We build precast concrete plants and need a rail-guided transfer cart to move casting pallets between the stations on both sides of an aisle.
The first one must be working in a customer's hall before we commit to the rest. Plan for six a year.

1. It carries pallets up to 3 m x 7 m, long side along the aisle, weighing 20 t with mould and concrete, shared equally between the pallet's two ends.
2. Each pallet stands on 90 mm wide beams that run its full length. The outer two, 2,850 mm apart, may carry everything.
3. It collects and delivers on either side, with the pallet's centre 4,800 mm from the aisle's centre line. A waiting pallet's underside is 350 mm above the hall floor and must be lifted at least 25 mm. We'll place the pallet supports to suit.
4. The aisle is a pit 4.3 m wide and 200 mm deep. The cart's body stays at least 200 mm clear of the pit walls.
5. The first bay is 12 m long. The cart needs at least 4 m of travel in it. Include the rails and floor fittings for that bay.
6. Stations must need no power of their own.
7. Loaded speeds are 0.6 m/s along the aisle and 0.3 m/s to and from a station.
8. The hall has no fences. The cart must stop before it runs into anyone in the aisle, and must not crush anyone at a station.
9. Expect concrete dust, wash water and dropped scrap.
10. Supply is 400 V three-phase, 12.5 kW at most.
11. The cart weighs no more than 12 t. It travels by ordinary lorry, so no frame section may be wider than 2.55 m.
12. The maker is a steel fabricator with a machine shop. Its cutting tables take plate up to 3 m long.

## Design

**Getting 20 t across to a station**

The reach decides the layout. A telescopic fork would hold 20 t at 4.8 m from the aisle's centre. With the cart's rails 1.65 m from that centre, the load tips it with 20 × 3.15 = 63 t·m, and a 10 t cart holds back only 16.5. Driven rollers would work, but every station would need motors. So the lifting gear leaves the cart. Two low trucks, 4,200 mm apart, drive out under the pallet, lift it and bring it back. A station then needs only two rails per truck, a stop and passive targets.

Each truck carries 10 t and weighs about 1.1 t. The cart without its trucks should come to 7.8 t, so I size the travel drive for 30 t.

**Crossing the gap**

The cart's tracks end 1,890 mm from the centre line and the station rails start at 2,150, which leaves a 260 mm gap. Hinged bridge plates would close it, but they would move at every transfer and collect concrete. I use four axles per truck instead, in pairs 356 mm apart, so only one axle is ever over the gap.

With the leading axle unsupported, the next one takes about 55% of 109 kN, or 30 kN per wheel. The bearing is 50 mm from the wheel's centre, so the 60 mm wheel seat sees 30 kN × 50 mm / 21,200 mm³ = 71 MPa. The press fit's notch factor of about 2.8 makes that 200. 42CrMo4 quenched and tempered to 900 MPa endures about 0.45 × 900 × 0.85 = 344 MPa in rotating bending at this size, so the axles must be ordered in that state.

Any axle may be the one in the air, so all four must drive and brake. One gearmotor in the middle turns the inner axles by roller chain, and two more chains couple the outer ones. The axle blocks' bolts pass through slots, so moving the blocks tensions the chains. Rail ends taper by 8 mm a side. With the 4 mm between each flange and its rail, that catches a truck that leaves centred from a cart standing up to 12 mm out of line. A switch under the cart releases the trucks only when it sees the alignment cam.

**A lift in 281 mm**

The station rails stand 50 mm above the hall floor, so there are 300 mm from rail to pallet. The lowered truck takes 281.

Eccentric shafts with a 30 mm throw would need 98 kN × 30 mm = 2.9 kN·m per truck, and gearing for that would have to share the truck's middle with its travel drive. Four hydraulic cylinders of 63 mm bore and 60 mm stroke fit between the paired axles. Pallet and lifting frame weigh about 101 kN, which needs 81 bar over 12,470 mm². At 90 bar they give 112 kN. A flow of 7.5 l/min raises them at 10 mm/s. A flow divider keeps them level and load-holding valves lock them.

The pallet bears on two 100 × 100 × 10 runners. With the load on the outer beams, each runner end takes 24.5 kN at 512 mm from the cylinders: 12.5 kN·m / 86,600 mm³ = 145 MPa in S355, or about 152 beside a screw hole. The ends sink by about 8 mm. That bending would lock fixed guides, so the frame floats on tilting saddles and four pins take the side loads. The bushes at one end are slotted along the truck.

One power pack on the cart feeds both trucks through energy chains. A pack in each truck would mean two tanks and two filters to service under a pallet.

**Eight wheels under a low frame**

A truck's weight is still wholly on the cart when its leading axle reaches the far rail. Its centre is then 1,060 mm out, and the near side of that end carries 0.82 × 11.1 + 1.95 = 11.1 t on two wheels, or 54 kN each. Four wheels for the whole cart would carry twice that. At the same rail pressure they would be 630 mm across, taller than the frame. So each end module stands on four 315 mm wheels. Those on one rail have two flanges and those on the other have none, so a gauge error can't jam them.

The frame is two 2,200 mm modules and a 2,100 mm middle bay, joined by sixteen M20 bolts and eight dowels. The modules carry the trucks; the bay carries tank, pump and cabinet. Under each rail of a track runs a 140 × 140 × 10 box. A loaded truck bends it most when it is 370 mm on its way out, with 25.7 kN·m, which is 133 MPa without help from the decks.

Four 1.5 kW gearmotors drive the inner wheels of both modules, so a dip in one rail never unloads them all. They give 4 × 9.88 N·m × 40 × 0.95 / 0.1575 m = 9.5 kN. Rolling at 1% takes 2.9 kN, and 0.2 m/s² takes 6 kN. A truck's motor gives 9.88 × 40 × 0.9 / 0.08 = 4.4 kN, against about 3.9 kN by the same reckoning with 1.5% rolling.

**Six carts a year in a welding shop**

Nothing here earns a press tool. Frames are cut plate and sawn sections, welded and painted. End faces and decks are longer than 3 m, so they are two halves that meet on the centre line. Welding moves things, so the blocks that rest on the wheel housings are milled to one plane afterwards, and shims set the wheels in line. The 48 cart wheels and 96 bearing housings a year are sand cast, with drafted sides, and machined where something fits or rolls. Tread covers and lifting tops are punched, embossed and bent, and the tops' end skirts are welded on. Gearmotors, spherical roller bearings, cylinders, valves, chains and scanners are bought.

**Dirt, power and people**

The conductor line hangs with its poles down under a sheet roof, and the collector reaches in from below the cart. Bearings are sealed and sweepers run ahead of the wheels. Motor, encoder and signal leads share each energy chain with two hoses.

A scanner on each end watches 4 m of aisle. Four 10 N·m brakes give 10.2 kN, so 30 t stops from 0.6 m/s in 0.53 m, or about 0.7 m with 0.3 s of reaction. A truck's 20 N·m brake gives 10 kN and stops it in 50 mm, or 80 mm with 0.1 s. Its rubber edge yields 115 mm.

**Assembly and service**

Wheel sets go into the modules from below. Each gearmotor follows with its motor hanging, slides onto the shaft and swings level through a notch in the rear plate, and it comes out the same way, with the cart raised by about 0.6 m. The modules are bolted to the bay, the cart is set on its rails, then the trucks, and the energy chains go in last. Tread covers lift off for the motors, and a truck's top comes off with eight screws.

**Check against the brief**

- Pallet and 20 t: met for static strength, with 152 MPa in the runners against 355 for S355; a proof load is still to be tested. A load 210 mm off centre puts 11 t on one truck. Fatigue at the runners' welds isn't shown. It has to be worked out before release, from a number of transfers a day that the buyer has yet to give.
- Pallet beams: met, the 2,940 mm runners just cover the outer two, 2,850 + 90.
- Reach of 4,800 mm: met, with 100 mm more before the buffers.
- Lift: met. The top passes 19 mm under the pallet and lifts it about 33 mm at the sagging ends.
- Pit walls: met as drawn, 258 mm clear over the stop buttons, or 253 with the wheels' play. The side scanners, which have no place yet, must leave 200.
- Travel in the bay: met, 4.64 m between the end stops, of which the travel switches leave about 4.5. Rails and fittings are included.
- Unpowered stations: met.
- Speeds: met, 0.6 and 0.3 m/s at the motors' rated 1,450 rpm.
- People in the aisle: missed beside the cart, where the scanners don't watch the gap. Before release each long side needs a scanner of its own, let into the side: with 5 mm of play at the wheels it may stand out 350 − 200 − 5 = 145 mm, and those on the ends stand out 195. Where the side has room for it has to be worked out, and its view over the track ends and the stopping distance are to be tested.
- People at stations: missed. The edges guard only 780 mm in front of each truck, and the rest of a 7 m pallet is unguarded. Sensing in the floor would need station power, so before release the trucks must carry safety scanners that watch the pallet's whole edge. How these see past the pallet supports and stop beams has to be worked out.
- Dust, water and scrap: to be tested.
- Power: met. Travel and truck drives never run together, so the most is 9 kW at the shafts, about 11 kW drawn.
- Mass: about 10 t, estimated; to be weighed.
- Lorry width: met, 2.48 m over buffers and ledges with the gearmotors off.
- Plate length: met, with the longest plates, the trucks' sides, at exactly 3,000 mm. With end skirts folded from the same sheet, the lifting tops would unfold to 3.1 m, so the skirts are cut separately and welded on. That leaves a blank of 2.97 m; whether the punch press takes that is to be tested.
- First cart in a customer's hall: open. It can't work there until the missing scanners and stops are fitted and tested.

One trade-off remains. Pallets pass over the cart, so its stop boxes sit only 166 mm above the hall floor. Stops at hand height have to stand in the plant, and where they are clear of the pallets has to be worked out from its layout. The model still lacks these stops and the scanners on the cart's long sides and on the trucks.

design.py (build123d, millimetres) builds the pieces and their assembly, and ends with product, the parts list, where each made piece names the folder of its shop programs. Its other words: bodies: what moves as one, the first standing still; joins: how the copies of a body hold; joints: a tree, each at 0 in the pose drawn; after: joints that move first; lifts_off: kept on by its weight, or free to be pulled out; stops: copies that meet at the end of a range; couples: gears, screws, belts and cables; springs: their two ends; cables: drawn only; order: each copy with the way it comes from, and how far; show: about six seconds of the product at work; stands: false if it is held, hung or bolted down; mounted: what a wall, door or bench holds; carries: the load of its use; yearly: how many are made in a year; spec: the ratings, loads, sizes and flows of such a product; drives: what moves each axis; tools: tool points with their payload. Part 1 of 5:

FILE: design.py
"""Central transfer car for precast concrete pallets, with two cross-lifting trucks and one bay of track."""
import math

from build123d import *


# Stock plate, named by the nearest millimetre
T1, T2, T3, T5, T6, T8, T10, T13, T16, T19, T25, T38, T51 = 1.52, 1.9, 3.04, 4.76, 6.35, 7.94, 9.53, 12.7, 15.88, 19.05, 25.4, 38.1, 50.8
CLEAR = {5: 5.5, 6: 6.6, 8: 9, 10: 11, 12: 13.5, 16: 17.5, 20: 22}  # ISO 273 medium
PITCH = {5: 0.8, 6: 1, 8: 1.25, 10: 1.5, 12: 1.75, 16: 2, 20: 2.5, 24: 3}
LEAD_IN, CENTRE_DEPTH = 1, 4
SHIM = T1  # the fitter picks each shim, 0.5 to 2.5, to suit the welded frame; drawn at the middle size
SIDES = (-1, 1)

# Track: z = 0 is the bed that the rails are grouted on
GAUGE = 3300
RAIL_LENGTH = 6000  # the aisle goes on in such lengths; two are drawn
RAIL_W, RAIL_H, RAIL_R, FOOT_W, FOOT_H = 50, 30, 6, 150, 15  # the head's round corners leave the guiding wheels 5 each way
RAIL_TOP = FOOT_H + RAIL_H
RAIL_CLIP_XS = [700 * k - 5410 for k in range(17)]
TRAVEL = 2320  # each way between the end stops
END_STOP_L, END_STOP_H, STOP_FACE = 150, 180, (130, 110)
LIMIT_CAM, LIMIT_CAM_X, LIMIT_Y, LIMIT_SPAN = (40, 50, 1000), 2320, 720, 900  # one switch over a cam slows the car to 100 mm/s, both stop it 50 short of the buffers
LINE_Y, LINE_W, LINE_H, POLE_PITCH, POLE_W, POLE_DEPTH = 525, 80, 27, 18, 8, 15  # it hangs under its roof with the poles facing down
ROOF_L, ROOF_YS, ROOF_TOP, ROOF_LIP, ROOF_SCREWS, ROOF_ANCHORS = 2400, (470, 575, 615), 65, 23, (-600, 600), (-900, 0, 900)  # y: drip lip, wall, edge of the foot
ROOF_XS, LINE_TOP = [k * ROOF_L for k in range(-2, 3)], ROOF_TOP - T3
DUCT_Y, DUCT_W, DUCT_WALL = 265, 150, 5
STRIP_L, STRIP_W, STRIP_Y, STRIP_SLOT, STRIP_PITCH, STRIP_SLOTS = 2970, 60, 305, (44, 36), 78, 38
STATION_Y, STATION_L, STATION_H = 2150, 4600, 50
NOSE_L, NOSE_LEAD = 80, 8  # a tapered nose, butt welded to each rail's end, leads a truck's flanges onto rails that are 12 out of line
SLEEPER_L, SLEEPER_W, SLEEPER_WALL, SLEEPER_SHIFT = 1000, 100, 10, 150  # cast flush into the hall floor, on which the station rails are grouted
SLEEPER_YS = [2250 + 1100 * k for k in range(5)]
TRUCK_STOP_L, TRUCK_STOP_H, OVERRUN = 80, 245, 100  # a truck meets its buffers this far past the station
STOP_BEAM, STOP_BEAM_WALL, STOP_BEAM_Z, STOP_BUFFER_X = 100, 10, 445, 130  # the safety edge passes under the beam
TARGET, TARGET_Z = (50, 100, 2), 415  # a truck leaves the car only toward a station, whose strip its sensor sees however the car stands within its wheels' play
ALIGN_CAM_T, ALIGN_CAM_L, ALIGN_AT = 15, 130, (-450, 100)  # a switch under the car sees this cam only while the car's tracks are in line with the station's rails
FLAG_X, FLAG_W, FLAG_H, FLAG_L = 362, 40, 30, 200  # the home cam lies under both switches of a truck at once, a station's cam under one only
FLAG_ARM = (205, 240)  # underside and top of the arm that holds a station's cam to its rail

# End module: x runs from its end face toward the middle of the car
CAR_L, CAR_W, MODULE_L = 6500, 3600, 2200
BOTTOM, TOP, DECK_UNDER = 75, 485, 225
DECK = DECK_UNDER + T8
DECK_RADIUS = 12
INSIDE_Y = CAR_W / 2 - T19  # plates over 3000 are two halves, butt welded on the centre line
REAR_X = MODULE_L - T25
OUTER_CREST, OUTER_FOOT, INNER_FOOT, INNER_CREST = 370, 486, 1815, 1872
TRACK_X, TRACK_GAUGE, TRACK_H, TRACK_L = 1150, 460, 25, 3780
TRACK_TOP = DECK_UNDER + TRACK_H
TRACK_XS = [TRACK_X + s * TRACK_GAUGE / 2 for s in SIDES]
OUTER_SKIN = [(TRACK_XS[0] - RAIL_W / 2, DECK), (OUTER_FOOT, DECK), (OUTER_CREST, TOP), (T38, TOP)]
INNER_SKIN = [(REAR_X, TOP), (INNER_CREST, TOP), (INNER_FOOT, DECK), (TRACK_XS[1] + RAIL_W / 2, DECK)]
MIDDLE_DECK_L, NOTCH_W, NOTCH_L, NOTCH_H = 1570, 130, 35, 18
WINDOW_Y, WINDOW_Z, WINDOW = 705, 162, (180, 85)  # the windows in the end plates and in the trucks' sides also take slings and toe jacks
GUSSET_L, GUSSET_H = 85, 145
GIRDER, GIRDER_WALL = 140, 10
WEB_T, WEB_XS = 20, (500, 1780)
FLANGE_T, FLANGE_L, FLANGE_NOTCH = T19, 2550, (250, 170)  # a gearmotor goes in through the notch
DIAPHRAGM_YS, DIAPHRAGM_HOLE, DIAPHRAGM_HOLE_Z = (-1000, -330, 330, 1000), 100, 300
WAY_D, WAY_PITCH, WAY_Z = 25, 35, 150  # cable ways
HAND_HOLE, HAND_HOLE_X = (220, 400), 1640
CAM_X, CAM_W, CAM_L, CAM_T, LUG_PITCH, LUG_L, LUG_W = 1450, 50, 2990, 8, 800, 70, 60
BUFFER_Y, BUFFER_Z, STUB, STUB_WALL, STUB_L, BUFFER_D, BUFFER_L = 1665, 168, 100, 6, 140, 80, 90
BUFFER_TIP = STUB_L + T10 + BUFFER_L
SWEEPER_W, SWEEPER_GAP, SWEEPER_HOLES = 100, 5, (-22, 22)
SIGN, SIGN_Y, SIGN_Z = (1115, 117), 933, 387
LABEL, LABEL_Y, LABEL_Z = (100, 142), -1290, 395
STRAP_YS, STRAP_W, STRAP_TOP, STRAP_BOLT_ZS = (-1085, -480), 50, 200, (153, 183)
SKID_L, SKID_H, SKID_W, SKID_WALL, SKID_END, SKID_Z = 450, 40, 25, 4, -1270, 68
LEDGE_L, LEDGE_T = 815, 8
STOP_BOX_X, STOP_BOX_Z, STOP_BOX_HOLES = 1990, 366, (195, 77)  # no higher, as the pallet passes over it
AERIAL_AT, AERIAL_THREAD = (-156, 423), 10  # plugged on one module; the other has the radio's aerial there

# Scanner on the end face
SCANNER_W, SCANNER_D, SCANNER_H, SCANNER_Z, SCANNER_BACK = 155, 150, 150, 255, 45
BRACKET_W, BRACKET_H, BRACKET_L, BRACKET_Z, BRACKET_BOLTS = 205, 165, 55, 297, (-50, 50)
SCANNER_SCREW_X, SCANNER_SCREW_ZS, SCANNER_WAY = 38, (-40, 40), (55, 435)
HOOD_W, HOOD_L, HOOD_Z = 400, 190, 465
HOOP_W, HOOP_L, HOOP_R, HOOP_D, HOOP_WALL, HOOP_Z, HOOP_PAD = 360, 185, 120, 30, 2.5, 198, 56

# Car wheel set: z runs outward along the axle from the middle of the rail
WHEEL_D, WHEEL_FLANGE_D, WHEEL_W, TREAD_W, FLANK, TREAD_R = 315, 340, 90, 60, 12, 5
HUB_D, RIM_D, WEB_W, RELIEF_SLOPE, RELIEF_R = 135, 255, 40, 12, 10
AXLE_Z, AXLE_XS = RAIL_TOP + WHEEL_D / 2, (268, 1995)
SEAT_D, SEAT_END, COLLAR_D, COLLAR_W, PRESS = 80, 66, 90, 6, 0.06
BEARING_D, BEARING_OD, BEARING_W, BEARING_FIT = 70, 125, 38, 0.02  # sealed BS2-2214-2RS/C3 on an m6 seat
RING_FIT = 0.01  # outer rings sit in K7 bores; each bears outward only, and the shims leave its shaft 0.3 of end play
SEAL_Z, SEAL_W = 53, 12
HOUSING_SHIM = T3  # one on each side, 0.5 to 5.5, by which the fitter sets the wheels in line
HOUSING_BACK = INSIDE_Y - GAUGE / 2 - HOUSING_SHIM
HOUSING_FACE, HOUSING_D, HOUSING_T, BOSS_D, THROAT_D, HOUSING_FLAT, DRAFT = 52, 224, 28, 150, 110, 95, 2
HOUSING_BOLTS = (-88, 88)
THRUST_L, THRUST_H = 120, 30  # all of a frame's thrust blocks are milled to one plane after welding, and the housings' bolt holes are drilled in the same setting
WHEEL_WEB_Y = GAUGE / 2 - HOUSING_BACK - HOUSING_SHIM - T19
WHEEL_KEY, DRIVE_KEY, AXLE_KEY, OUTPUT_KEY = (22, 14, 9, 70), (14, 9, 5.5, 125), (18, 11, 7, 56), (14, 9, 5.5, 56)  # DIN 6885: width, height, depth in the shaft, length
WHEEL_KEYWAY = SEAT_D / 2 + 5.4
NECK_D, DRIVE_D, SLIP = 62, 50, 0.03

# Gearmotors: y along the output, x along the motor
RATIO = 40
DRIVE_Y, HOLLOW_L, DISC_D = 1392, 176, 66
TRAVEL_CASE, TRUCK_CASE = (95, 140, 164, 100, 100), (85, 110, 170, 96, 85)  # back, front, width, below, above
MOTOR_D, MOTOR_L = 164, 250
BRAKE_L, ENCODER_L = 110, 45
MOTOR_NOTCH_W, MOTOR_NOTCH_TOP = 210, 300
ARM_W, ARM_T, ARM_BOLTS, ARM_PIN, ARM_EYE, TORQUE_LUG_L, TORQUE_LUG_T = 70, T25, (-60, 60), -155, 28, 70, 20
CUSHION_D, CUSHION_T, CUSHION_SQUEEZED, SLEEVE_D, SLEEVE_WALL = 56, 20, 18, 22, 2.5  # the arm floats between two rubber rings, which a sleeve keeps from being crushed
SLEEVE_L = ARM_T + 2 * CUSHION_SQUEEZED

# Middle bay, in the car's own coordinates
BAY = CAR_L / 2 - MODULE_L
SPINE_Y, SPINE_W, SPINE_H, SPINE_WALL, SPINE_TOP = 1187, 100, 200, 10, 317
SPINE_WAYS, SPINE_WAY_Z = (-620, -580, -540, 540), 215
JOINT_W, JOINT_TOP, JOINT_BOLT_Y, JOINT_BOLT_ZS, DOWEL_D, DOWEL_Z = 194, 460, 74, (156, 346), 16, 251
BEARER_W, BEARER_H, BEARER_WALL, BEARER_XS = 100, 40, 5, (-800, -300, 300, 800)
TRAY_UNDER = SPINE_TOP - SPINE_H
TRAY, TRAY_L, TRAY_W = TRAY_UNDER + T10, 2030, SPINE_Y - SPINE_W / 2
COVER_L, COVER_W, COVER_H, COVER_T, COVER_RADIUS, COVER_NOTCH = 2080, 610, 245, T5, 6, (35, 105)
STUD, STUD_H, STUD_PITCH, STUD_COLUMNS = 20, 2, (55, 58), 36  # diamonds embossed in plain sheet
STUD_TOP_FIRST, STUD_TOP_ROWS, STUD_SIDE_FIRST, STUD_SIDE_ROWS = 42, 9, 42, 4
OUTRIGGER, OUTRIGGER_WALL, OUTRIGGER_L, OUTRIGGER_XS = 50, 6, 545, (-660, -330, 0, 330, 660)
REST, REST_Y = (40, 8, 480), 1540  # ledges on the rear plates, under the covers' ends
COVER_SCREW_YS = (70, 490)  # from the car's side
TANK, TANK_AT, TANK_RADIUS, TANK_EAR = (1290, 540, 235), (165, -730), 10, 35
TANK_BOLTS = [(s * (TANK[0] + TANK_EAR) / 2, t * 200) for s in SIDES for t in SIDES]
FILLER_AT, FILTER_AT, HATCH_AT, HATCH, GAUGE_X, GAUGE_Z, GAUGE_PITCH = (50, 20), (-430, -110), (370, 0), (400, 380), -430, 150, 100
GASKET_T, GASKET_SQUEEZED = 2, 1.6
FILLER_D, FILTER_D, SUCTION_AT, SUCTION_D = 24, 60, (-15, 40), 24
DRAIN_AT, DRAIN_D, DRAIN_WAY = (-165, 0), 16, 44  # the plug is reached from below, through the tray
PUMP_AT, PUMP_Z, PUMP_FEET = (300, -230), 135, [(x, y) for x in (60, 220) for y in (-105, 105)]
VALVES_AT, VALVE_BLOCK, VALVE_FEET = (-215, -200), (160, 110, 200), [(-50, -70), (-50, 70)]
RESISTOR_AT, RESISTOR, RESISTOR_FEET = (250, 90), (900, 190, 110), [(-465, 0), (465, 0)]
HORN_AT, HORN_FEET = (650, 900), [(-55, 0), (55, 0)]
COLLECTOR_AT, COLLECTOR_FEET, SUPPLY_HOLE = (-30, 380), [(-110, 0), (110, 0)], 30
LIMIT_FEET, LIMIT_HOLE = [(-35, 0), (35, 0)], 32
CABINET, CABINET_AT, CABINET_RADIUS, LID_H, LID_GAP = (680, 510, 225), (-30, 765), 3, 28, 4
FOAM_W, FOAM_T, LID_RISE = 12, 6, 4  # the rim squeezes the lid's foam by a third
CABINET_BOLTS = [(s * 310, t * 225) for s in SIDES for t in SIDES]
LID_SCREW_YS, LID_SCREW_DROP, LID_END_GAP = (-170, 170), 14, 2
GLAND_D, GLAND_PITCH, GLAND_ZS = 25, 50, (170, 55)  # M25 x 1.5 to EN 62444
GLANDS = [(k * GLAND_PITCH, GLAND_ZS[0]) for k in range(-5, 6)] + [((k + 0.5) * GLAND_PITCH, GLAND_ZS[1]) for k in range(-5, 5)]
AERIAL_GLAND, SMALL_GLAND_D = 17, 16
GLAND_SIZES = {GLAND_D: GLANDS[:AERIAL_GLAND] + GLANDS[AERIAL_GLAND + 1:], SMALL_GLAND_D: [GLANDS[AERIAL_GLAND]]}
PANEL, PANEL_H, PANEL_Y = (570, 450), 32, 15
PANEL_TOP = T2 + PANEL_H
INVERTER, INVERTER_XS, INVERTER_Y, INVERTER_FEET = (105, 150, 150), (-195, -65, 65, 195), 140, (-85, 85)
HAT_L, HAT_H, HAT_YS, HAT_SCREWS = 540, 7.5, (-30, -150), (-260, 260)  # top-hat rail 35 x 7.5 to EN 60715
TERMINALS = (530, 70, 45)
VENT, VENT_FRAME, VENT_DEPTH, VENT_XS, VENT_Z = 124, 148, 20, (-210, 0, 210), 110
VENT_SCREWS = [(s * 67, t * 67) for s in SIDES for t in SIDES]
FAN, FAN_DEPTH, FAN_BORE, FAN_Y = 119, 38, 116, 130
FAN_SCREWS = [(s * 52.5, t * 52.5) for s in SIDES for t in SIDES]
SWITCH_D, MAIN_SWITCH_Y, STOP_BUTTON_Y, SWITCH_Z = 22.5, -130, 0, 150  # IEC 60947-5-1 mounting hole

# Energy chain and its trough, x as on the module
CHAIN_X, LINK_PITCH, LINK_H, LINK_W, CHEEK, CROSSBAR, CHAIN_R = 1685, 56, 54, 130, 5, (20, 4), 115
CHAIN_END_L, CHAIN_END_W = 70, 170
ANCHOR_OFF, CHAIN_SCREWS, CHAIN_SLOT, CHAIN_SLOT_Y = 150, (-42, 42), (120, 70), 115
ANCHOR_Y = INSIDE_Y / 2 + ANCHOR_OFF  # at a truck's full reach one link still lies between the anchor and the loop
TROUGH_W, TROUGH_H, TROUGH_L, TROUGH_RADIUS, TONGUE_W = 170, 115, 2730, 3, 140
CLIP_YS, CLIP_W, CLIP_L, CLIP_H, CLIP_BOLT, CLIP_SCREW_Z = (-1715, -1180), 40, 50, 80, 36, 60
SPARE_CLIP_YS = (-1450, -1280, -1015, -740)

# Truck, about its own centre
TRUCK_X, TRUCK_OUT, TRUCK_REACH = CAR_L / 2 - TRACK_X, 2970, 4800
TRUCK_W, TRUCK_L, TRUCK_BOTTOM, TRUCK_SIDE_TOP = 665, 3000, 257, 523
TRUCK_IN = TRUCK_W / 2 - T16
TRUCK_WINDOWS = [((-320, 425), (210, 140)), ((45, 449), (210, 56)), ((540, 449), (210, 56))]
TRUCK_LABEL_AT = (-1378, 450)
SWITCH_YS, SWITCH_SCREW_ZS = (240, 410), (325, 380)
EDGE_L, EDGE_D, EDGE_WALL, EDGE_OUT, EDGE_Z, EDGE_BACK, CARRIER_T, CARRIER_H = 780, 50, 8, 120, 325, 88, 12, 30
EDGE_ARM_W, EDGE_ARM_TOP, EDGE_ARM_X, EDGE_SCREW_XS = 50, 385, 230, (-12, 12)
EDGE_STROKE = EDGE_BACK - T6  # with the rubber's 34 the edge gives way by 115; a loaded truck stops in 80 from 300 mm/s
EDGE_ROD_D, EDGE_ROD_L, EDGE_ROD_Z, EDGE_ROD_THREAD = 20, 295, 365, 20
LINER_D, LINER_L, LINER_RIM_D, LINER_RIM_T, STOP_RING_D, STOP_RING_W, EDGE_LUG_H = 23, 10, 30, 1.5, 32, 14, 42
SPRING_WIRE, SPRING_D, SPRING_COILS, SPRING_FREE, SPRING_FITTED = 2, 26, 22, 235, 160  # 40 N each at rest, 84 pushed in
SPRING_SEAT = T13 + LINER_RIM_T + STOP_RING_W
EDGE_LUG_FACE, EDGE_LUG_W = SPRING_SEAT + SPRING_FITTED + LINER_RIM_T, TRUCK_IN - EDGE_ARM_X + EDGE_ARM_W / 2
END_HOLE_X, END_HOLE_ZS, END_HOLE_D, SENSOR_D, SENSOR_Z = 265, (357, 475), 20, 18, 385
ROLLER_D, ROLLER_FLANGE_D, ROLLER_IN, ROLLER_FLANGE_W, ROLLER_OUT = 160, 180, -41, 10, 30
ROLLER_Z = TRACK_TOP + ROLLER_D / 2
AXLE_D, ROLLER_SEAT_D, ABUTMENT_D = 65, 60, 49
JOURNAL_D, JOURNAL_OD, JOURNAL_W, JOURNAL_FIT = 40, 80, 28, 0.02  # sealed BS2-2208-2RS/C3 on an m6 seat
BLOCK_L, BLOCK_T, BLOCK_UP, BLOCK_DOWN, BLOCK_CORNER, BLOCK_SEAT, BLOCK_THROAT = 220, T51, 71, 58, 45, 30, 68
TAKE_UP = (29, 18)  # slots in which the axles are drawn out to tension their chains
BLOCK_SHIM_L = 206  # it moves with its axle, and stays clear of the cylinder bed at the slots' ends
SHIMMED = TRUCK_IN - SHIM
BLOCK_FACE = SHIMMED - BLOCK_T
JOURNAL_END = BLOCK_FACE + BLOCK_SEAT
ROLLER_PITCH, ROLLER_CHAIN_D, CHAIN_PLATE, TEETH, TOOTH_W = 25.4, 15.88, (21, 7), 16, 16.2  # ISO 606 16B-1
CHAIN_SPAN, COUPLING_SPAN = 29, 14  # pitches from the gear unit to an inner axle, and on to the outer one: every axle drives and brakes
BLOCK_BOLT_PITCH, BLOCK_BOLT_UP = COUPLING_SPAN * ROLLER_PITCH / 2, 49
SPROCKET_X, SPROCKET_HUB_L, AXLE_HUB_D, DRIVE_HUB_D, OUTPUT_D, OUTPUT_L = 115, 52, 100, 80, 45, 336
OUTPUT_Z = 380
PITCH_R = ROLLER_PITCH / 2 / math.sin(math.pi / TEETH)
CHAIN_SLOPE = math.degrees(math.asin((OUTPUT_Z - ROLLER_Z) / (CHAIN_SPAN * ROLLER_PITCH)))
DRIVEN_Y = CHAIN_SPAN * ROLLER_PITCH * math.cos(math.radians(CHAIN_SLOPE))
LIFT_Y = DRIVEN_Y + BLOCK_BOLT_PITCH
AXLE_YS = (-LIFT_Y - BLOCK_BOLT_PITCH, -DRIVEN_Y, DRIVEN_Y, LIFT_Y + BLOCK_BOLT_PITCH)
LOAD_BAR, LOAD_BAR_L = (30, 20), 2 * BLOCK_BOLT_PITCH + BLOCK_L  # a truck's four bars are milled to one plane after welding
BASE_L, BASE_NOTCH, GEAR_FEET = 1060, (46, 230), [(x, y) for x in (-60, 85) for y in (-103, 103)]  # a chain's lower run dips into each notch
BASE_TOP = TRUCK_BOTTOM + T13
GUARD_XS, GUARD_YS, GUARD_TOP, GUARD_SKIRT, GUARD_NOTCH, GUARD_SCREWS = (95, 141, 178), (-85, 820), 465, 285, 112, [(164, 90), (164, 480)]
DIVIDER_Y, DIVIDER, DIVIDER_FEET = 385, (110, 200, 100), [(0, -115), (0, 115)]
BOX_X, BOX_Y, TERMINAL_BOX, BOX_FEET = 240, 250, (120, 220, 110), [(0, -125), (0, 125)]
BED_W, BED_T, BED_UNDER = 130, T51, 280  # it lies between the runs of the coupling chain
RAM_X, RAM_FOOT, RAM_FOOT_T, RAM_BOLT, RAM_BORE, RAM_ROD, RAM_H, STROKE = 105, 120, 20, 45, 63, 40, 128, 60
BED_TOP = BED_UNDER + BED_T
GUIDE_Y, GUIDE_X, BRIDGE_W, BRIDGE_T, BRIDGE_Z, BRIDGE_BOLTS, BRIDGE_THREAD = 1344, 100, 150, 32, 325, (-60, 60), 24
PIN_D, PIN_L, PIN_TAPER, PIN_HEAD_D, PIN_HEAD_L, PIN_PLAY = 40, 208, 2, 48, 16, 0.5  # the play lets the pins draw together as the load bows the guide head
BUSH_D, BUSH_HEAD_D, BUSH_HEAD_L, BUSH_RELIEF, BUSH_LAND = 62, 72, 44, 52, 8  # a short land lets the pin lean as the frame bends
BUSH_FLOAT = 5  # each way along the truck in the bushes of one end
LIFT_SWITCH_FEET = [(0, -30), (0, 30)]
RUNNER, RUNNER_WALL, RUNNER_X, RUNNER_L, RUNNER_TOP = 100, 10, 200, 2940, 525  # 145 MPa with 10 t on two beams at the ends
HEAD_W, HEAD_T, HEAD_Z = 130, 32, 473
CAGE_SCREWS = [(0, -36), (0, 36)]  # the frame floats on the cylinders' caged saddles, so that the pins alone take side loads
HEAD_L = 2 * RUNNER_X - RUNNER
RIB_W, RIB_H, RIB_YS = 20, 25, (-700, -400, -100, 100, 400, 700)
TOP_SCREW_YS, TOP_SINK = (-1360, -480, 480, 1360), 13.4
TOP_W, TOP_L, SKIRT_H, SKIRT_RADIUS, SKIRT_SLOT = 626, 2968, 75, 5, (10, 36)  # the skirt stays inside the truck's walls at full lift, leaves no gap for a foot, and clears the leads when the load bends it down
LENTIL, LENTIL_H, LENTIL_PITCH, LENTIL_GRID = (30, 8), 1.5, (76, 80), (8, 36)  # tread embossed in plain plate
SKIRT_CORNER = T5 + SKIRT_RADIUS + 1
TOP_SLOTS, TOP_SLOT = (-1440, -1120, -160, 1120), (120, 20)
TOW_Y, TOW_W, TOW_H, TOW_BOLTS, TOW_BOLT_Z, TOW_WAY, TOW_WAY_Y, TOW_WAY_Z = 1270, 110, 85, (-32, 32), 369, (130, 44), 1410, 410
TOW_Z = TRACK_TOP - STATION_H + 2 * CHAIN_R  # the chain's moving end is one loop above its lower run where that lies on the hall floor
TOW_REACH, TOW_RISE, TOW_SCREWS = CHAIN_X - CHAIN_END_W / 2 - TRACK_X - TRUCK_W / 2, 50, (-18, 18)

LOW = (Align.CENTER, Align.CENTER, Align.MIN)
HIGH = (Align.CENTER, Align.CENTER, Align.MAX)
CUT = Mode.SUBTRACT
X, Y, Z = Vector(1, 0, 0), Vector(0, 1, 0), Vector(0, 0, 1)


def circles(d, points):
    """Round holes in the open sketch."""
    with Locations(*points):
        Circle(d / 2, mode=CUT)


def facing(point, way):
    """The place of a part whose own z points that way."""
    return Plane(point, x_dir=Y if abs(way.X) > 0.5 else X, z_dir=way).location


def drilled(d, depth, points, way=Z):
    """Holes in the open part, from faces that look that way."""
    with Locations(*[facing(p, way) for p in points]):
        Cylinder(d / 2, depth, align=HIGH, mode=CUT)


def block(xs, ys, zs, mode=Mode.ADD):
    """A box in the open part, between pairs of coordinates."""
    with Locations((sum(xs) / 2, sum(ys) / 2, sum(zs) / 2)):
        Box(abs(xs[1] - xs[0]), abs(ys[1] - ys[0]), abs(zs[1] - zs[0]), mode=mode)


def round_bar(d, length, point, way, mode=Mode.ADD):
    """A cylinder in the open part, from the point along the way."""
    with Locations(facing(point, way)):
        Cylinder(d / 2, length, align=LOW, mode=mode)


def both(size):
    return -size / 2, size / 2


def beside(skin, t):
    """The other skin of a bent sheet, t to the left of the given one."""
    points = [Vector(p) for p in skin]
    lefts = [Z.cross((b - a).normalized()) for a, b in zip(points, points[1:])]
    steps = [lefts[0], *((m + n) / (1 + m.dot(n)) for m, n in zip(lefts, lefts[1:])), lefts[-1]]
    return [tuple(p + step * t)[:2] for p, step in zip(points, steps)]


def folded(skin, t, radius):
    """The section of a bent sheet whose metal lies left of the skin."""
    other = beside(skin, t)
    with BuildSketch() as section:
        Polygon(*skin, *other[::-1], align=None)
        for a, b, c, inner in zip(skin, skin[1:], skin[2:], other[1:]):
            left = (Vector(b) - Vector(a)).cross(Vector(c) - Vector(b)).Z > 0
            fillet(section.vertices().sort_by_distance(b)[0], radius + t * left)
            fillet(section.vertices().sort_by_distance(inner)[0], radius + t * (not left))
    return section.sketch


def outline(points):
    """An anticlockwise polygon in the open sketch."""
    turn = sum(a[0] * b[1] - b[0] * a[1] for a, b in zip(points, [*points[1:], points[0]]))
    Polygon(*(points if turn > 0 else points[::-1]), align=None)


def turned(profile):
    """A solid of revolution about z through (diameter, z) corners."""
    with BuildPart() as body:
        with BuildSketch(Plane.XZ):
            outline([(d / 2, z) for d, z in profile])
        revolve(axis=Axis.Z)
    return body.part


def section_bar(w, h, length, wall=0, holes=(), corner=0):
    """Flat bar or hollow section (EN 10219) along y, standing on z = 0; holes: (d, depth, points, way)."""
    with BuildPart() as bar:
        with BuildSketch(Plane.XZ):
            with Locations((0, h / 2)):
                if wall:
                    RectangleRounded(w, h, 2 * wall)
                    RectangleRounded(w - 2 * wall, h - 2 * wall, wall, mode=CUT)
                else:
                    RectangleRounded(w, h, corner) if corner else Rectangle(w, h)
        extrude(amount=length / 2, both=True)
        for hole in holes:
            drilled(*hole)
    return bar.part


def flat_plate(w, h, t, holes=(), corner=0):
    """A rectangular plate about the origin, lying on z = 0; holes: (d, points)."""
    with BuildPart() as plate:
        with BuildSketch():
            RectangleRounded(w, h, corner) if corner else Rectangle(w, h)
            for hole in holes:
                circles(*hole)
        extrude(amount=t)
    return plate.part


def shifted(points, x, y):
    return [(u + x, v + y) for u, v in points]


# ---- Track

def make_rail_foot():
    return section_bar(FOOT_W, FOOT_H, RAIL_LENGTH)


def make_rail_head():
    return section_bar(RAIL_W, RAIL_H, RAIL_LENGTH, corner=RAIL_R)


def make_limit_cam():
    return section_bar(*LIMIT_CAM)


def make_alignment_cam():
    return section_bar(ALIGN_CAM_T, LIMIT_CAM[1], ALIGN_CAM_L)


def make_end_stop():
    with BuildPart() as stop:
        with BuildSketch(Plane.XZ):
            outline([(0, 0), (END_STOP_L, 0), (END_STOP_L, 30), (50, END_STOP_H), (0, END_STOP_H)])
        extrude(amount=T25 / 2, both=True)
    return stop.part


def make_stop_face():
    return flat_plate(*STOP_FACE, T25, corner=8)


def channel(w, h, wall, length):
    """Channel along x, its back on z = 0 and its legs up."""
    with BuildPart() as bar:
        with BuildSketch(Plane.YZ):
            Rectangle(w, h, align=(Align.CENTER, Align.MIN))
            with Locations((0, wall)):
                Rectangle(w - 2 * wall, h, align=(Align.CENTER, Align.MIN), mode=CUT)
        extrude(amount=length / 2, both=True)
    return bar.part


def angle(w, h, wall, length, holes=()):
    """Angle along y, its heel on the axis, one leg along +x and one along +z."""
    with BuildPart() as bar:
        with BuildSketch(Plane.XZ):
            outline([(0, 0), (w, 0), (w, wall), (wall, wall), (wall, h), (0, h)])
        extrude(amount=length / 2, both=True)
        for hole in holes:
            drilled(*hole)
    return bar.part


def make_duct_cover():
    return channel(DUCT_W, RAIL_TOP, DUCT_WALL, RAIL_LENGTH)


def make_slotted_strip():
    with BuildPart() as strip:
        with BuildSketch():
            Rectangle(STRIP_L, STRIP_W)
            with GridLocations(STRIP_PITCH, 0, STRIP_SLOTS, 1):
                RectangleRounded(*STRIP_SLOT, 4, mode=CUT)
        extrude(amount=T3)
    return strip.part


def make_line_roof():
    """It sheds water and scrap from the conductor line, and lets the collector reach in under its lip."""
    lip, wall, foot = ROOF_YS
    section = folded([(foot, T3), (wall, T3), (wall, ROOF_TOP), (lip, ROOF_TOP), (lip, ROOF_TOP - ROOF_LIP)], T3, T3)
    with BuildPart() as roof:
        with BuildSketch(Plane.YZ):
            add(section)
        extrude(amount=ROOF_L / 2, both=True)
        drilled(CLEAR[6], T3, [(x, LINE_Y, ROOF_TOP) for x in ROOF_SCREWS])
        drilled(CLEAR[10], T3, [(x, (wall + foot) / 2, T3) for x in ROOF_ANCHORS])
    return roof.part


def rail_nose(h):
    """It narrows along +y from the rail's end."""
    with BuildPart() as nose:
        with BuildSketch():
            Trapezoid(RAIL_W, NOSE_L, math.degrees(math.atan2(NOSE_L, NOSE_LEAD)), align=(Align.CENTER, Align.MIN))
        extrude(amount=h)
    return nose.part


def make_station_rail():
    return section_bar(RAIL_W, STATION_H, STATION_L - NOSE_L)


def make_station_nose():
    return rail_nose(STATION_H)


def make_sleeper():
    return angle(SLEEPER_W, TRACK_TOP - STATION_H, SLEEPER_WALL, SLEEPER_L)


def make_truck_stop():
    return section_bar(RAIL_W, TRUCK_STOP_L, TRUCK_STOP_H)


def make_stop_beam():
    buffers = [(STOP_BEAM / 2, s * STOP_BUFFER_X, STOP_BEAM / 2) for s in SIDES]
    return section_bar(STOP_BEAM, STOP_BEAM, TRACK_GAUGE + RAIL_W, STOP_BEAM_WALL, [(12, STOP_BEAM_WALL, buffers, X)])


def make_beam_cap():
    return flat_plate(STOP_BEAM - 8, STOP_BEAM - 8, T5, corner=2 * STOP_BEAM_WALL - 4)


def make_position_cam():
    return section_bar(FLAG_W, FLAG_H, FLAG_L)


def make_station_cam():
    """x runs outward from the middle of the track."""
    rail, (near, far), (under, over) = (TRACK_GAUGE + RAIL_W) / 2, (FLAG_X + x for x in both(FLAG_W)), FLAG_ARM
    with BuildPart() as cam:
        with BuildSketch(Plane.XZ):
            outline([(rail, under), (far, under), (far, DECK + FLAG_H), (near, DECK + FLAG_H), (near, over), (rail, over)])
        extrude(amount=T38 / 2, both=True)
    return cam.part


# ---- End module

def end_plate_half(*holes):
    """Half of the end face, from the centre line to +y."""
    with BuildPart() as plate:
        with BuildSketch(Plane.YZ):
            outline([(0, BOTTOM), (CAR_W / 2, BOTTOM), (CAR_W / 2, TOP), (0, TOP)])
            with Locations((0, WINDOW_Z), (WINDOW_Y, WINDOW_Z)):
                RectangleRounded(*WINDOW, 8, mode=CUT)
            circles(8, [(BUFFER_Y + y, BUFFER_Z) for y in SWEEPER_HOLES] + [(BRACKET_BOLTS[1], BRACKET_Z)])
            for hole in holes:
                circles(*hole)
        extrude(amount=T38)
    return plate.part


def make_front_plate_left():
    return end_plate_half((WAY_D, [SCANNER_WAY]))


def make_front_plate_right():
    return end_plate_half((8, [(-y, z) for y in STRAP_YS for z in STRAP_BOLT_ZS]), (AERIAL_THREAD, [(-AERIAL_AT[0], AERIAL_AT[1])]))


def make_rear_plate():
    with BuildPart() as plate:
        with BuildSketch(Plane.YZ):
            outline([(0, BOTTOM), (CAR_W / 2, BOTTOM), (CAR_W / 2, TOP), (0, TOP)])
            with Locations((WINDOW_Y, WINDOW_Z)):
                RectangleRounded(*WINDOW, 8, mode=CUT)
            with Locations((DRIVE_Y, BOTTOM)):  # the travel motor passes here
                RectangleRounded(MOTOR_NOTCH_W, 2 * (MOTOR_NOTCH_TOP - BOTTOM), 80, mode=CUT)
            circles(20, [(SPINE_Y + s * JOINT_BOLT_Y, z) for s in SIDES for z in JOINT_BOLT_ZS])
            circles(DOWEL_D, [(SPINE_Y + s * JOINT_BOLT_Y, DOWEL_Z) for s in SIDES])
        extrude(amount=T25)
    return plate.part


def make_side_plate():
    with BuildPart() as plate:
        with BuildSketch(Plane.XZ) as side:
            outline([(T38, BOTTOM), (REAR_X, BOTTOM), *INNER_SKIN[:3], *OUTER_SKIN[1:]])
            for corner, radius in ((OUTER_SKIN[1], DECK_RADIUS), (INNER_SKIN[2], DECK_RADIUS), (OUTER_SKIN[2], DECK_RADIUS + T8), (INNER_SKIN[1], DECK_RADIUS + T8)):
                fillet(side.vertices().sort_by_distance(corner)[0], radius)
            with Locations(*[(x, DECK) for x in TRACK_XS]):
                Rectangle(RAIL_W, 2 * T8, mode=CUT)
            with Locations((TRACK_X, DECK)):
                Rectangle(NOTCH_W, 2 * NOTCH_H, mode=CUT)
            circles(CLEAR[16], [(x + u, AXLE_Z) for x in AXLE_XS for u in HOUSING_BOLTS])
            with Locations((STOP_BOX_X, STOP_BOX_Z)), GridLocations(*STOP_BOX_HOLES, 2, 2):
                Circle(3, mode=CUT)
        extrude(amount=T19 / 2, both=True)
    return plate.part


def beam_section(inner, bottom):
    """The room inside the outer or the inner beam, above that height."""
    under = beside(INNER_SKIN if inner else OUTER_SKIN, T8)
    web = WEB_XS[1] + WEB_T if inner else WEB_XS[0]
    end, crest, foot = under[:3] if inner else under[:0:-1]
    with BuildSketch() as section:
        outline([(end[0], bottom), end, crest, foot, (web, DECK_UNDER), (web, bottom)])
        fillet(section.vertices().sort_by_distance(crest)[0], 2 * DECK_RADIUS)
    return section.sketch


def diaphragm(inner):
    section = beam_section(inner, BOTTOM + FLANGE_T)
    with BuildPart() as plate:
        with BuildSketch(Plane.XZ):
            add(section)
            circles(DIAPHRAGM_HOLE, [(AXLE_XS[inner], DIAPHRAGM_HOLE_Z)])
        extrude(amount=T10 / 2, both=True)
    return plate.part


def make_outer_diaphragm():
    return diaphragm(False)


def make_inner_diaphragm():
    return diaphragm(True)


def make_outer_wheel_web():
    section = beam_section(False, BOTTOM)
    with BuildPart() as plate:
        with BuildSketch(Plane.XZ):
            add(section)
            circles(CLEAR[16], [(AXLE_XS[0] + u, AXLE_Z) for u in HOUSING_BOLTS])
        extrude(amount=T19 / 2, both=True)
    return plate.part


def make_inner_wheel_web():
    """Slotted from below for the drive shaft."""
    section = beam_section(True, BOTTOM)
    with BuildPart() as plate:
        with BuildSketch(Plane.XZ):
            add(section)
            circles(CLEAR[16], [(AXLE_XS[1] + u, AXLE_Z) for u in HOUSING_BOLTS])
            with Locations((AXLE_XS[1], AXLE_Z / 2)):
                SlotCenterToCenter(AXLE_Z, NECK_D + 8, rotation=90, mode=CUT)
        extrude(amount=T19 / 2, both=True)
    return plate.part


def make_thrust_block():
    return section_bar(HOUSING_T, THRUST_H, THRUST_L)


def make_beam_web():
    ways = [(WEB_T / 2, s * WINDOW_Y + k * WAY_PITCH, WAY_Z - BOTTOM) for s in SIDES for k in range(-2, 3)]
    return section_bar(WEB_T, DECK_UNDER - BOTTOM, 2 * INSIDE_Y, holes=[(WAY_D, WEB_T, ways, X)])


def make_outer_flange():
    return flat_plate(WEB_XS[0] - T38, FLANGE_L, FLANGE_T)


def make_inner_flange():
    near = WEB_XS[1] + WEB_T
    with BuildPart() as plate:
        with BuildSketch():
            with Locations(((near + REAR_X) / 2, 0)):
                Rectangle(REAR_X - near, FLANGE_L)
            with Locations(*[(AXLE_XS[1], y) for y in both(FLANGE_L)]):
                RectangleRounded(FLANGE_NOTCH[0], 2 * FLANGE_NOTCH[1], 30, mode=CUT)
        extrude(amount=FLANGE_T)
    return plate.part


def make_cover_rest():
    return section_bar(*REST)


def make_belly_plate():
    with BuildPart() as plate:
        with BuildSketch():
            with Locations(((WEB_XS[0] + WEB_T + WEB_XS[1]) / 2, 0)):
                Rectangle(WEB_XS[1] - WEB_XS[0] - WEB_T, INSIDE_Y)
            with Locations(*[(x, 0) for x in (HAND_HOLE_X, TRACK_X, 2 * TRACK_X - HAND_HOLE_X)]):
                RectangleRounded(*HAND_HOLE, 50, mode=CUT)
        extrude(amount=-T10)
    return plate.part


def make_track_girder():
    ways = [(GIRDER / 2, s * WINDOW_Y, WAY_Z - DECK_UNDER + GIRDER) for s in SIDES]
    return section_bar(GIRDER, GIRDER, 2 * INSIDE_Y, GIRDER_WALL, [(WAY_D, GIRDER, ways, X)])


def make_track_bar():
    return section_bar(RAIL_W, TRACK_H, TRACK_L - 2 * NOSE_L)


def make_track_nose():
    return rail_nose(TRACK_H)


def make_gusset():
    with BuildPart() as gusset:
        with BuildSketch(Plane.YZ):
            outline([(0, 0), (0, -GUSSET_H), (6, -GUSSET_H), (GUSSET_L, -10), (GUSSET_L, 0)])
        extrude(amount=T25 / 2, both=True)
    return gusset.part


def make_outer_deck():
    section = folded(OUTER_SKIN, T8, DECK_RADIUS)
    with BuildPart() as deck:
        with BuildSketch(Plane.XZ):
            add(section)
        extrude(amount=INSIDE_Y / 2, both=True)
    return deck.part


def make_inner_deck():
    """Holes stand both ways from the middle, so one plate serves all four places."""
    section = folded(INNER_SKIN, T8, DECK_RADIUS)
    with BuildPart() as deck:
        with BuildSketch(Plane.XZ):
            add(section)
        extrude(amount=INSIDE_Y / 2, both=True)
        with BuildSketch(Plane.XY.offset(DECK)):
            with Locations(*[(CHAIN_X, s * (ANCHOR_OFF + CHAIN_SLOT_Y)) for s in SIDES]):
                RectangleRounded(*CHAIN_SLOT, 12)
        extrude(amount=-T8, mode=CUT)
        drilled(6, T8, [(CHAIN_X - TROUGH_W / 2 - CLIP_BOLT, s * (y + INSIDE_Y / 2), DECK) for s in SIDES for y in CLIP_YS])
        drilled(6, T8, [(CHAIN_X + x, s * ANCHOR_OFF, DECK) for s in SIDES for x in CHAIN_SCREWS])
    return deck.part


def make_middle_deck():
    return flat_plate(TRACK_GAUGE - RAIL_W, MIDDLE_DECK_L, T8)


def make_deck_end():
    with BuildPart() as plate:
        with BuildSketch():
            Rectangle(TRACK_GAUGE - RAIL_W, INSIDE_Y - MIDDLE_DECK_L, align=(Align.CENTER, Align.MAX))
            Rectangle(NOTCH_W, 2 * NOTCH_L, mode=CUT)
        extrude(amount=T8)
    return plate.part


def make_cam_strip():
    return section_bar(CAM_W, CAM_T, CAM_L)


def make_cam_lug():
    return section_bar(LUG_L, CAM_T, LUG_W)


def make_buffer_stub():
    return section_bar(STUB, STUB, STUB_L, STUB_WALL)


def make_stub_cap():
    return flat_plate(STUB, STUB, T10, [(12, [(0, 0)])], 2 * STUB_WALL)


def make_scanner_hood():
    with BuildPart() as hood:
        with BuildSketch():
            with BuildLine():
                ThreePointArc((0, HOOD_W / 2), (-HOOD_L, 0), (0, -HOOD_W / 2))
                Line((0, -HOOD_W / 2), (0, HOOD_W / 2))
            make_face()
        extrude(amount=T8)
    return hood.part


def make_hoop_pad():
    return flat_plate(HOOP_PAD, HOOP_PAD, T13, corner=6)


def make_guard_hoop():
    with BuildPart() as hoop:
        with BuildLine():
            FilletPolyline((0, -HOOP_W / 2), (-HOOP_L, -HOOP_W / 2), (-HOOP_L, HOOP_W / 2), (0, HOOP_W / 2), radius=HOOP_R)
        with BuildSketch(Plane.YZ):
            with Locations((-HOOP_W / 2, 0)):
                Circle(HOOP_D / 2)
                Circle(HOOP_D / 2 - HOOP_WALL, mode=CUT)
        sweep()
    return hoop.part


def make_scanner_bracket():
    section = folded([(-BRACKET_L, -BRACKET_W / 2), (0, -BRACKET_W / 2), (0, BRACKET_W / 2), (-BRACKET_L, BRACKET_W / 2)], T5, 5)
    with BuildPart() as bracket:
        with BuildSketch():
            add(section)
        extrude(amount=BRACKET_H / 2, both=True)
        drilled(CLEAR[8], T5, [(0, y, 0) for y in BRACKET_BOLTS], X)
        drilled(CLEAR[8], BRACKET_W, [(-SCANNER_SCREW_X, BRACKET_W / 2, z) for z in SCANNER_SCREW_ZS], Y)
    return bracket.part


def make_sweeper():
    with BuildPart() as sweeper:
        with BuildSketch(Plane.YZ):
            low = RAIL_TOP + SWEEPER_GAP - BUFFER_Z
            outline([(-SWEEPER_W / 2, 25), (-SWEEPER_W / 2, low), (SWEEPER_W / 2, low), (SWEEPER_W / 2, 25)])
            with Locations(*[(y, 0) for y in SWEEPER_HOLES]):
                SlotOverall(22, CLEAR[8], rotation=90, mode=CUT)
        extrude(amount=T6)
    return sweeper.part


def strap(foot):
    """Its top edge lies on the x axis."""
    with BuildPart() as plate:
        with BuildSketch():
            RectangleRounded(STRAP_W, STRAP_TOP - foot, 3, align=(Align.CENTER, Align.MAX))
            circles(CLEAR[8], [(0, z - STRAP_TOP) for z in STRAP_BOLT_ZS])
        extrude(amount=T6)
    return plate.part


def make_skid_strap():
    return strap(SKID_Z - SKID_H / 2)


def make_ledge_strap():
    return strap(SKID_Z + SKID_H / 2)


def make_skid():
    return channel(SKID_H, SKID_W, SKID_WALL, SKID_L)


def make_skid_ledge():
    return section_bar(SKID_W, LEDGE_T, LEDGE_L)


def make_name_plate():
    return flat_plate(*SIGN, T1, corner=3)


def make_rating_plate():
    return flat_plate(*LABEL, T1, corner=3)


def make_trough():
    """Its floor runs on as a tongue under the chain's fixed end."""
    section = folded([(-TROUGH_W / 2, TROUGH_H), (-TROUGH_W / 2, 0), (TROUGH_W / 2, 0), (TROUGH_W / 2, TROUGH_H)], T2, TROUGH_RADIUS)
    with BuildPart() as trough:
        with BuildSketch(Plane.XZ):
            add(section)
        extrude(amount=-TROUGH_L)
        block(both(TONGUE_W), (TROUGH_L, CAR_W / 2 + ANCHOR_Y + CHAIN_END_L / 2), (0, T2))
        drilled(CLEAR[6], TROUGH_W, [(TROUGH_W / 2, y + CAR_W / 2, CLIP_SCREW_Z) for y in CLIP_YS + SPARE_CLIP_YS], X)
        drilled(CLEAR[6], T2, [(x, ANCHOR_Y + CAR_W / 2, T2) for x in CHAIN_SCREWS])
    return trough.part


def make_trough_clip():
    section = folded([(-CLIP_L, 0), (0, 0), (0, CLIP_H)], T6, 7)
    with BuildPart() as clip:
        with BuildSketch(Plane.XZ):
            add(section)
        extrude(amount=CLIP_W / 2, both=True)
        drilled(CLEAR[6], T6, [(-CLIP_BOLT, 0, T6)])
        drilled(6, T6, [(0, 0, CLIP_SCREW_Z)], X)
    return clip.part


# ---- Car wheel sets

def keyway(d, key, z):
    """A round-ended keyway in the open shaft, on its +x side."""
    width, _, depth, length = key
    with BuildPart(mode=Mode.PRIVATE) as slot:
        with BuildSketch(Plane.YZ.offset(d / 2 - depth)):
            with Locations((0, z)):
                SlotOverall(length, width, rotation=90)
        extrude(amount=2 * depth)
    add(slot.part, mode=CUT)


def relieve():
    """The cast hollows between hub and rim, in a wheel's open section."""
    lean = (WHEEL_W - WEB_W) / 2 * math.tan(math.radians(RELIEF_SLOPE))
    with BuildSketch(mode=Mode.PRIVATE) as hollow:
        outline([(HUB_D / 2 + lean, WEB_W / 2), (RIM_D / 2 - lean, WEB_W / 2), (RIM_D / 2 + lean, WHEEL_W - WEB_W / 2), (HUB_D / 2 - lean, WHEEL_W - WEB_W / 2)])
        fillet(hollow.vertices().group_by(Axis.Y)[0], RELIEF_R)
        mirror(about=Plane.XZ)
    add(hollow.sketch, mode=CUT)


def car_wheel(flanged):
    """Hub, web and rim; the guiding wheel has two flanges with flanks of 12 degrees."""
    rim, half = WHEEL_FLANGE_D if flanged else WHEEL_D, WHEEL_W / 2
    flare = (WHEEL_FLANGE_D - WHEEL_D) / 2 * math.tan(math.radians(FLANK))
    groove = [(rim, -TREAD_W / 2 - flare), (WHEEL_D, -TREAD_W / 2), (WHEEL_D, TREAD_W / 2), (rim, TREAD_W / 2 + flare)] if flanged else []
    with BuildPart() as wheel:
        with BuildSketch(Plane.XZ) as section:
            outline([(d / 2, z) for d, z in [(SEAT_D, -half), (rim, -half), *groove, (rim, half), (SEAT_D, half)]])
            chamfer([v for v in section.vertices() if abs(v.Y) > half - 0.1], LEAD_IN)
            if flanged:
                fillet([v for v in section.vertices() if abs(v.X - WHEEL_D / 2) < 0.1], TREAD_R)
            relieve()
        revolve(axis=Axis.Z)
        block((0, WHEEL_KEYWAY), both(WHEEL_KEY[0]), both(WHEEL_W), CUT)
    return wheel.part


def make_flanged_wheel():
    return car_wheel(True)


def make_plain_wheel():
    return car_wheel(False)


def steps(*runs):
    """A shaft's outline from its free end inward, each rise chamfered; runs: (diameter, from z, to z)."""
    return [corner for d, a, b in runs for corner in ((d - 2 * LEAD_IN, a), (d, a + math.copysign(LEAD_IN, b - a)), (d, b))]


def centre_hole(z):
    """A shaft's outline from the axis out through the 60 degree centre in its end."""
    return [(0, z - math.copysign(CENTRE_DEPTH, z)), (2 * CENTRE_DEPTH * math.tan(math.radians(30)), z)]


JOURNAL_TIP = SEAT_END + BEARING_W + 2
DRIVE_SHOULDER = DRIVE_Y + HOLLOW_L / 2 - GAUGE / 2
DRIVE_TIP = DRIVE_SHOULDER - HOLLOW_L + 2
DRIVE_KEY_Z, DRIVE_THREAD = DRIVE_SHOULDER - HOLLOW_L + DRIVE_KEY[3] / 2, 34
DRIVE_KEYWAY, DRIVE_KEYWAY_Z = (*DRIVE_KEY[:3], DRIVE_KEY[3] + 12), DRIVE_KEY_Z - 6  # open at the shaft's end: the key is pushed in last, and the retaining disc shuts it in
COLLAR_BACK = -WHEEL_W / 2 - COLLAR_W
SHAFT_OUTER_END = steps((BEARING_D + BEARING_FIT, JOURNAL_TIP, SEAT_END), (SEAT_D + PRESS, SEAT_END, -WHEEL_W / 2))
SHAFT_INNER_END = steps((BEARING_D + BEARING_FIT, -JOURNAL_TIP, -SEAT_END), (SEAT_D + PRESS, -SEAT_END, COLLAR_BACK))
SHAFT_DRIVE_END = steps((DRIVE_D - SLIP, DRIVE_TIP, DRIVE_SHOULDER), (NECK_D, DRIVE_SHOULDER, -JOURNAL_TIP)) + SHAFT_INNER_END


def wheel_shaft(inner_end):
    blank = turned([(0, inner_end[0][1]), *inner_end, (COLLAR_D, COLLAR_BACK), (COLLAR_D, -WHEEL_W / 2), *SHAFT_OUTER_END[::-1], *centre_hole(JOURNAL_TIP)[::-1]])
    with BuildPart() as shaft:
        add(blank)
        keyway(SEAT_D, WHEEL_KEY, 0)
    return shaft.part


def make_idler_shaft():
    return wheel_shaft(SHAFT_INNER_END)


def tapped_blind(d, depth):
    """The room of a blind tapped hole under z = 0, with its drilled run-out and point."""
    core, floor = d - PITCH[d], -depth - 3 * PITCH[d]
    return turned([(0, 0), (d, 0), (d, -depth), (core, -depth), (core, floor), (0, floor - 0.3 * core)])


def make_drive_shaft():
    blank, thread = wheel_shaft(SHAFT_DRIVE_END), tapped_blind(16, DRIVE_THREAD)
    with BuildPart() as shaft:
        add(blank)
        keyway(DRIVE_D, DRIVE_KEYWAY, DRIVE_KEYWAY_Z)
        with Locations(facing((0, 0, DRIVE_TIP), -Z)):
            add(thread, mode=CUT)
    return shaft.part


def housing_outside(face, back):
    """The cast outside of a bearing housing as (radius, z), drafted from its back."""
    lean, step = math.tan(math.radians(DRAFT)), HOUSING_BACK - HOUSING_T
    return [(BOSS_D / 2 - (step - face) * lean, face), (BOSS_D / 2, step), (HOUSING_D / 2 - HOUSING_T * lean, step), (HOUSING_D / 2 + (back - HOUSING_BACK) * lean, back)]


HOUSING_BORE = [(BEARING_OD + 2 * LEAD_IN, HOUSING_FACE), (BEARING_OD - RING_FIT, HOUSING_FACE + LEAD_IN), (BEARING_OD - RING_FIT, SEAT_END + BEARING_W), (THROAT_D, SEAT_END + BEARING_W), (THROAT_D, HOUSING_BACK)]
HOUSING_FILLET = 4

def make_bearing_housing():
    outside = housing_outside(HOUSING_FACE, HOUSING_BACK)
    with BuildPart() as housing:
        with BuildSketch(Plane.XZ) as section:
            outline([*outside, *[(d / 2, z) for d, z in HOUSING_BORE[::-1]]])
            fillet([section.vertices().sort_by_distance(p)[0] for p in outside[1:3]], HOUSING_FILLET)
        revolve(axis=Axis.Z)
        block((HOUSING_FLAT, HOUSING_D), both(HOUSING_D), (0, HOUSING_BACK), CUT)
        drilled(16, HOUSING_T, [(0, y, HOUSING_BACK) for y in HOUSING_BOLTS])
    return housing.part


def shim(width, below, above, slots, t=SHIM):
    """A comb that is pushed in along +y round bolts on the x axis; slots: (x, width)."""
    with BuildPart() as comb:
        with BuildSketch():
            with Locations((0, (above - below) / 2)):
                Rectangle(width, below + above)
            for x, gap in slots:
                with Locations((x, above)):
                    SlotCenterToCenter(2 * above, gap, rotation=90, mode=CUT)
        extrude(amount=t)
    return comb.part


def make_housing_shim():
    return shim(HOUSING_D, 70, 70, [(0, NECK_D + 8), *[(x, CLEAR[16]) for x in HOUSING_BOLTS]], HOUSING_SHIM)


def make_retaining_disc():
    with BuildPart() as disc:
        with BuildSketch():
            Circle(DISC_D / 2)
            circles(CLEAR[16], [(0, 0)])
        extrude(amount=T8)
    return disc.part


def make_torque_arm():
    with BuildPart() as arm:
        with BuildSketch():
            with Locations(((ARM_PIN + ARM_BOLTS[1]) / 2, 0)):
                SlotCenterToCenter(ARM_BOLTS[1] - ARM_PIN, ARM_W)
            circles(CLEAR[12], [(x, 0) for x in ARM_BOLTS])
            circles(ARM_EYE, [(ARM_PIN, 0)])
        extrude(amount=-ARM_T)
    return arm.part


def make_arm_sleeve():
    bore = SLEEVE_D - 2 * SLEEVE_WALL
    return turned([(bore, 0), (SLEEVE_D, 0), (SLEEVE_D, SLEEVE_L), (bore, SLEEVE_L)])


def make_torque_lug():
    hole = AXLE_XS[1] + ARM_PIN - WEB_XS[1] - WEB_T - TORQUE_LUG_L / 2
    return section_bar(TORQUE_LUG_L, TORQUE_LUG_T, ARM_W, holes=[(16, TORQUE_LUG_T, [(hole, 0, TORQUE_LUG_T)], Z)])


# ---- Middle bay

def make_spine():
    ways = [(SPINE_W / 2, y, SPINE_WAY_Z - TRAY_UNDER) for y in SPINE_WAYS]
    return section_bar(SPINE_W, SPINE_H, 2 * (BAY - T25), SPINE_WALL, [(WAY_D, SPINE_W, ways, X)])


def make_joint_plate():
    with BuildPart() as plate:
        with BuildSketch(Plane.YZ):
            with Locations((0, (JOINT_TOP + BOTTOM + 20) / 2)):
                RectangleRounded(JOINT_W, JOINT_TOP - BOTTOM - 20, 10)
            circles(CLEAR[20], [(s * JOINT_BOLT_Y, z) for s in SIDES for z in JOINT_BOLT_ZS])
            circles(DOWEL_D, [(s * JOINT_BOLT_Y, DOWEL_Z) for s in SIDES])
        extrude(amount=T25 / 2, both=True)
    return plate.part


def make_bearer():
    return section_bar(BEARER_W, BEARER_H, 2 * SPINE_Y + SPINE_W, BEARER_WALL)


def make_outrigger():
    screws = [(OUTRIGGER / 2, CAR_W / 2 - y - SPINE_Y - SPINE_W / 2 - OUTRIGGER_L / 2, OUTRIGGER_WALL) for y in COVER_SCREW_YS]
    return angle(OUTRIGGER, OUTRIGGER, OUTRIGGER_WALL, OUTRIGGER_L, [(6, OUTRIGGER_WALL, screws, Z)])


def make_pump_tray():
    holes = shifted(TANK_BOLTS, *TANK_AT) + shifted(PUMP_FEET, *PUMP_AT) + shifted(VALVE_FEET, *VALVES_AT)
    return flat_plate(TRAY_L, TRAY_W, T10, [(d, shifted(points, 0, TRAY_W / 2)) for d, points in ((8, holes), (DRAIN_WAY, shifted([DRAIN_AT], *TANK_AT)))])


LIMITS_AT = [(x, LIMIT_Y) for x in both(LIMIT_SPAN)]
TRAVEL_SWITCHES_AT = [*LIMITS_AT, ALIGN_AT]
LIMIT_SCREWS = [p for at in TRAVEL_SWITCHES_AT for p in shifted(LIMIT_FEET, *at)]
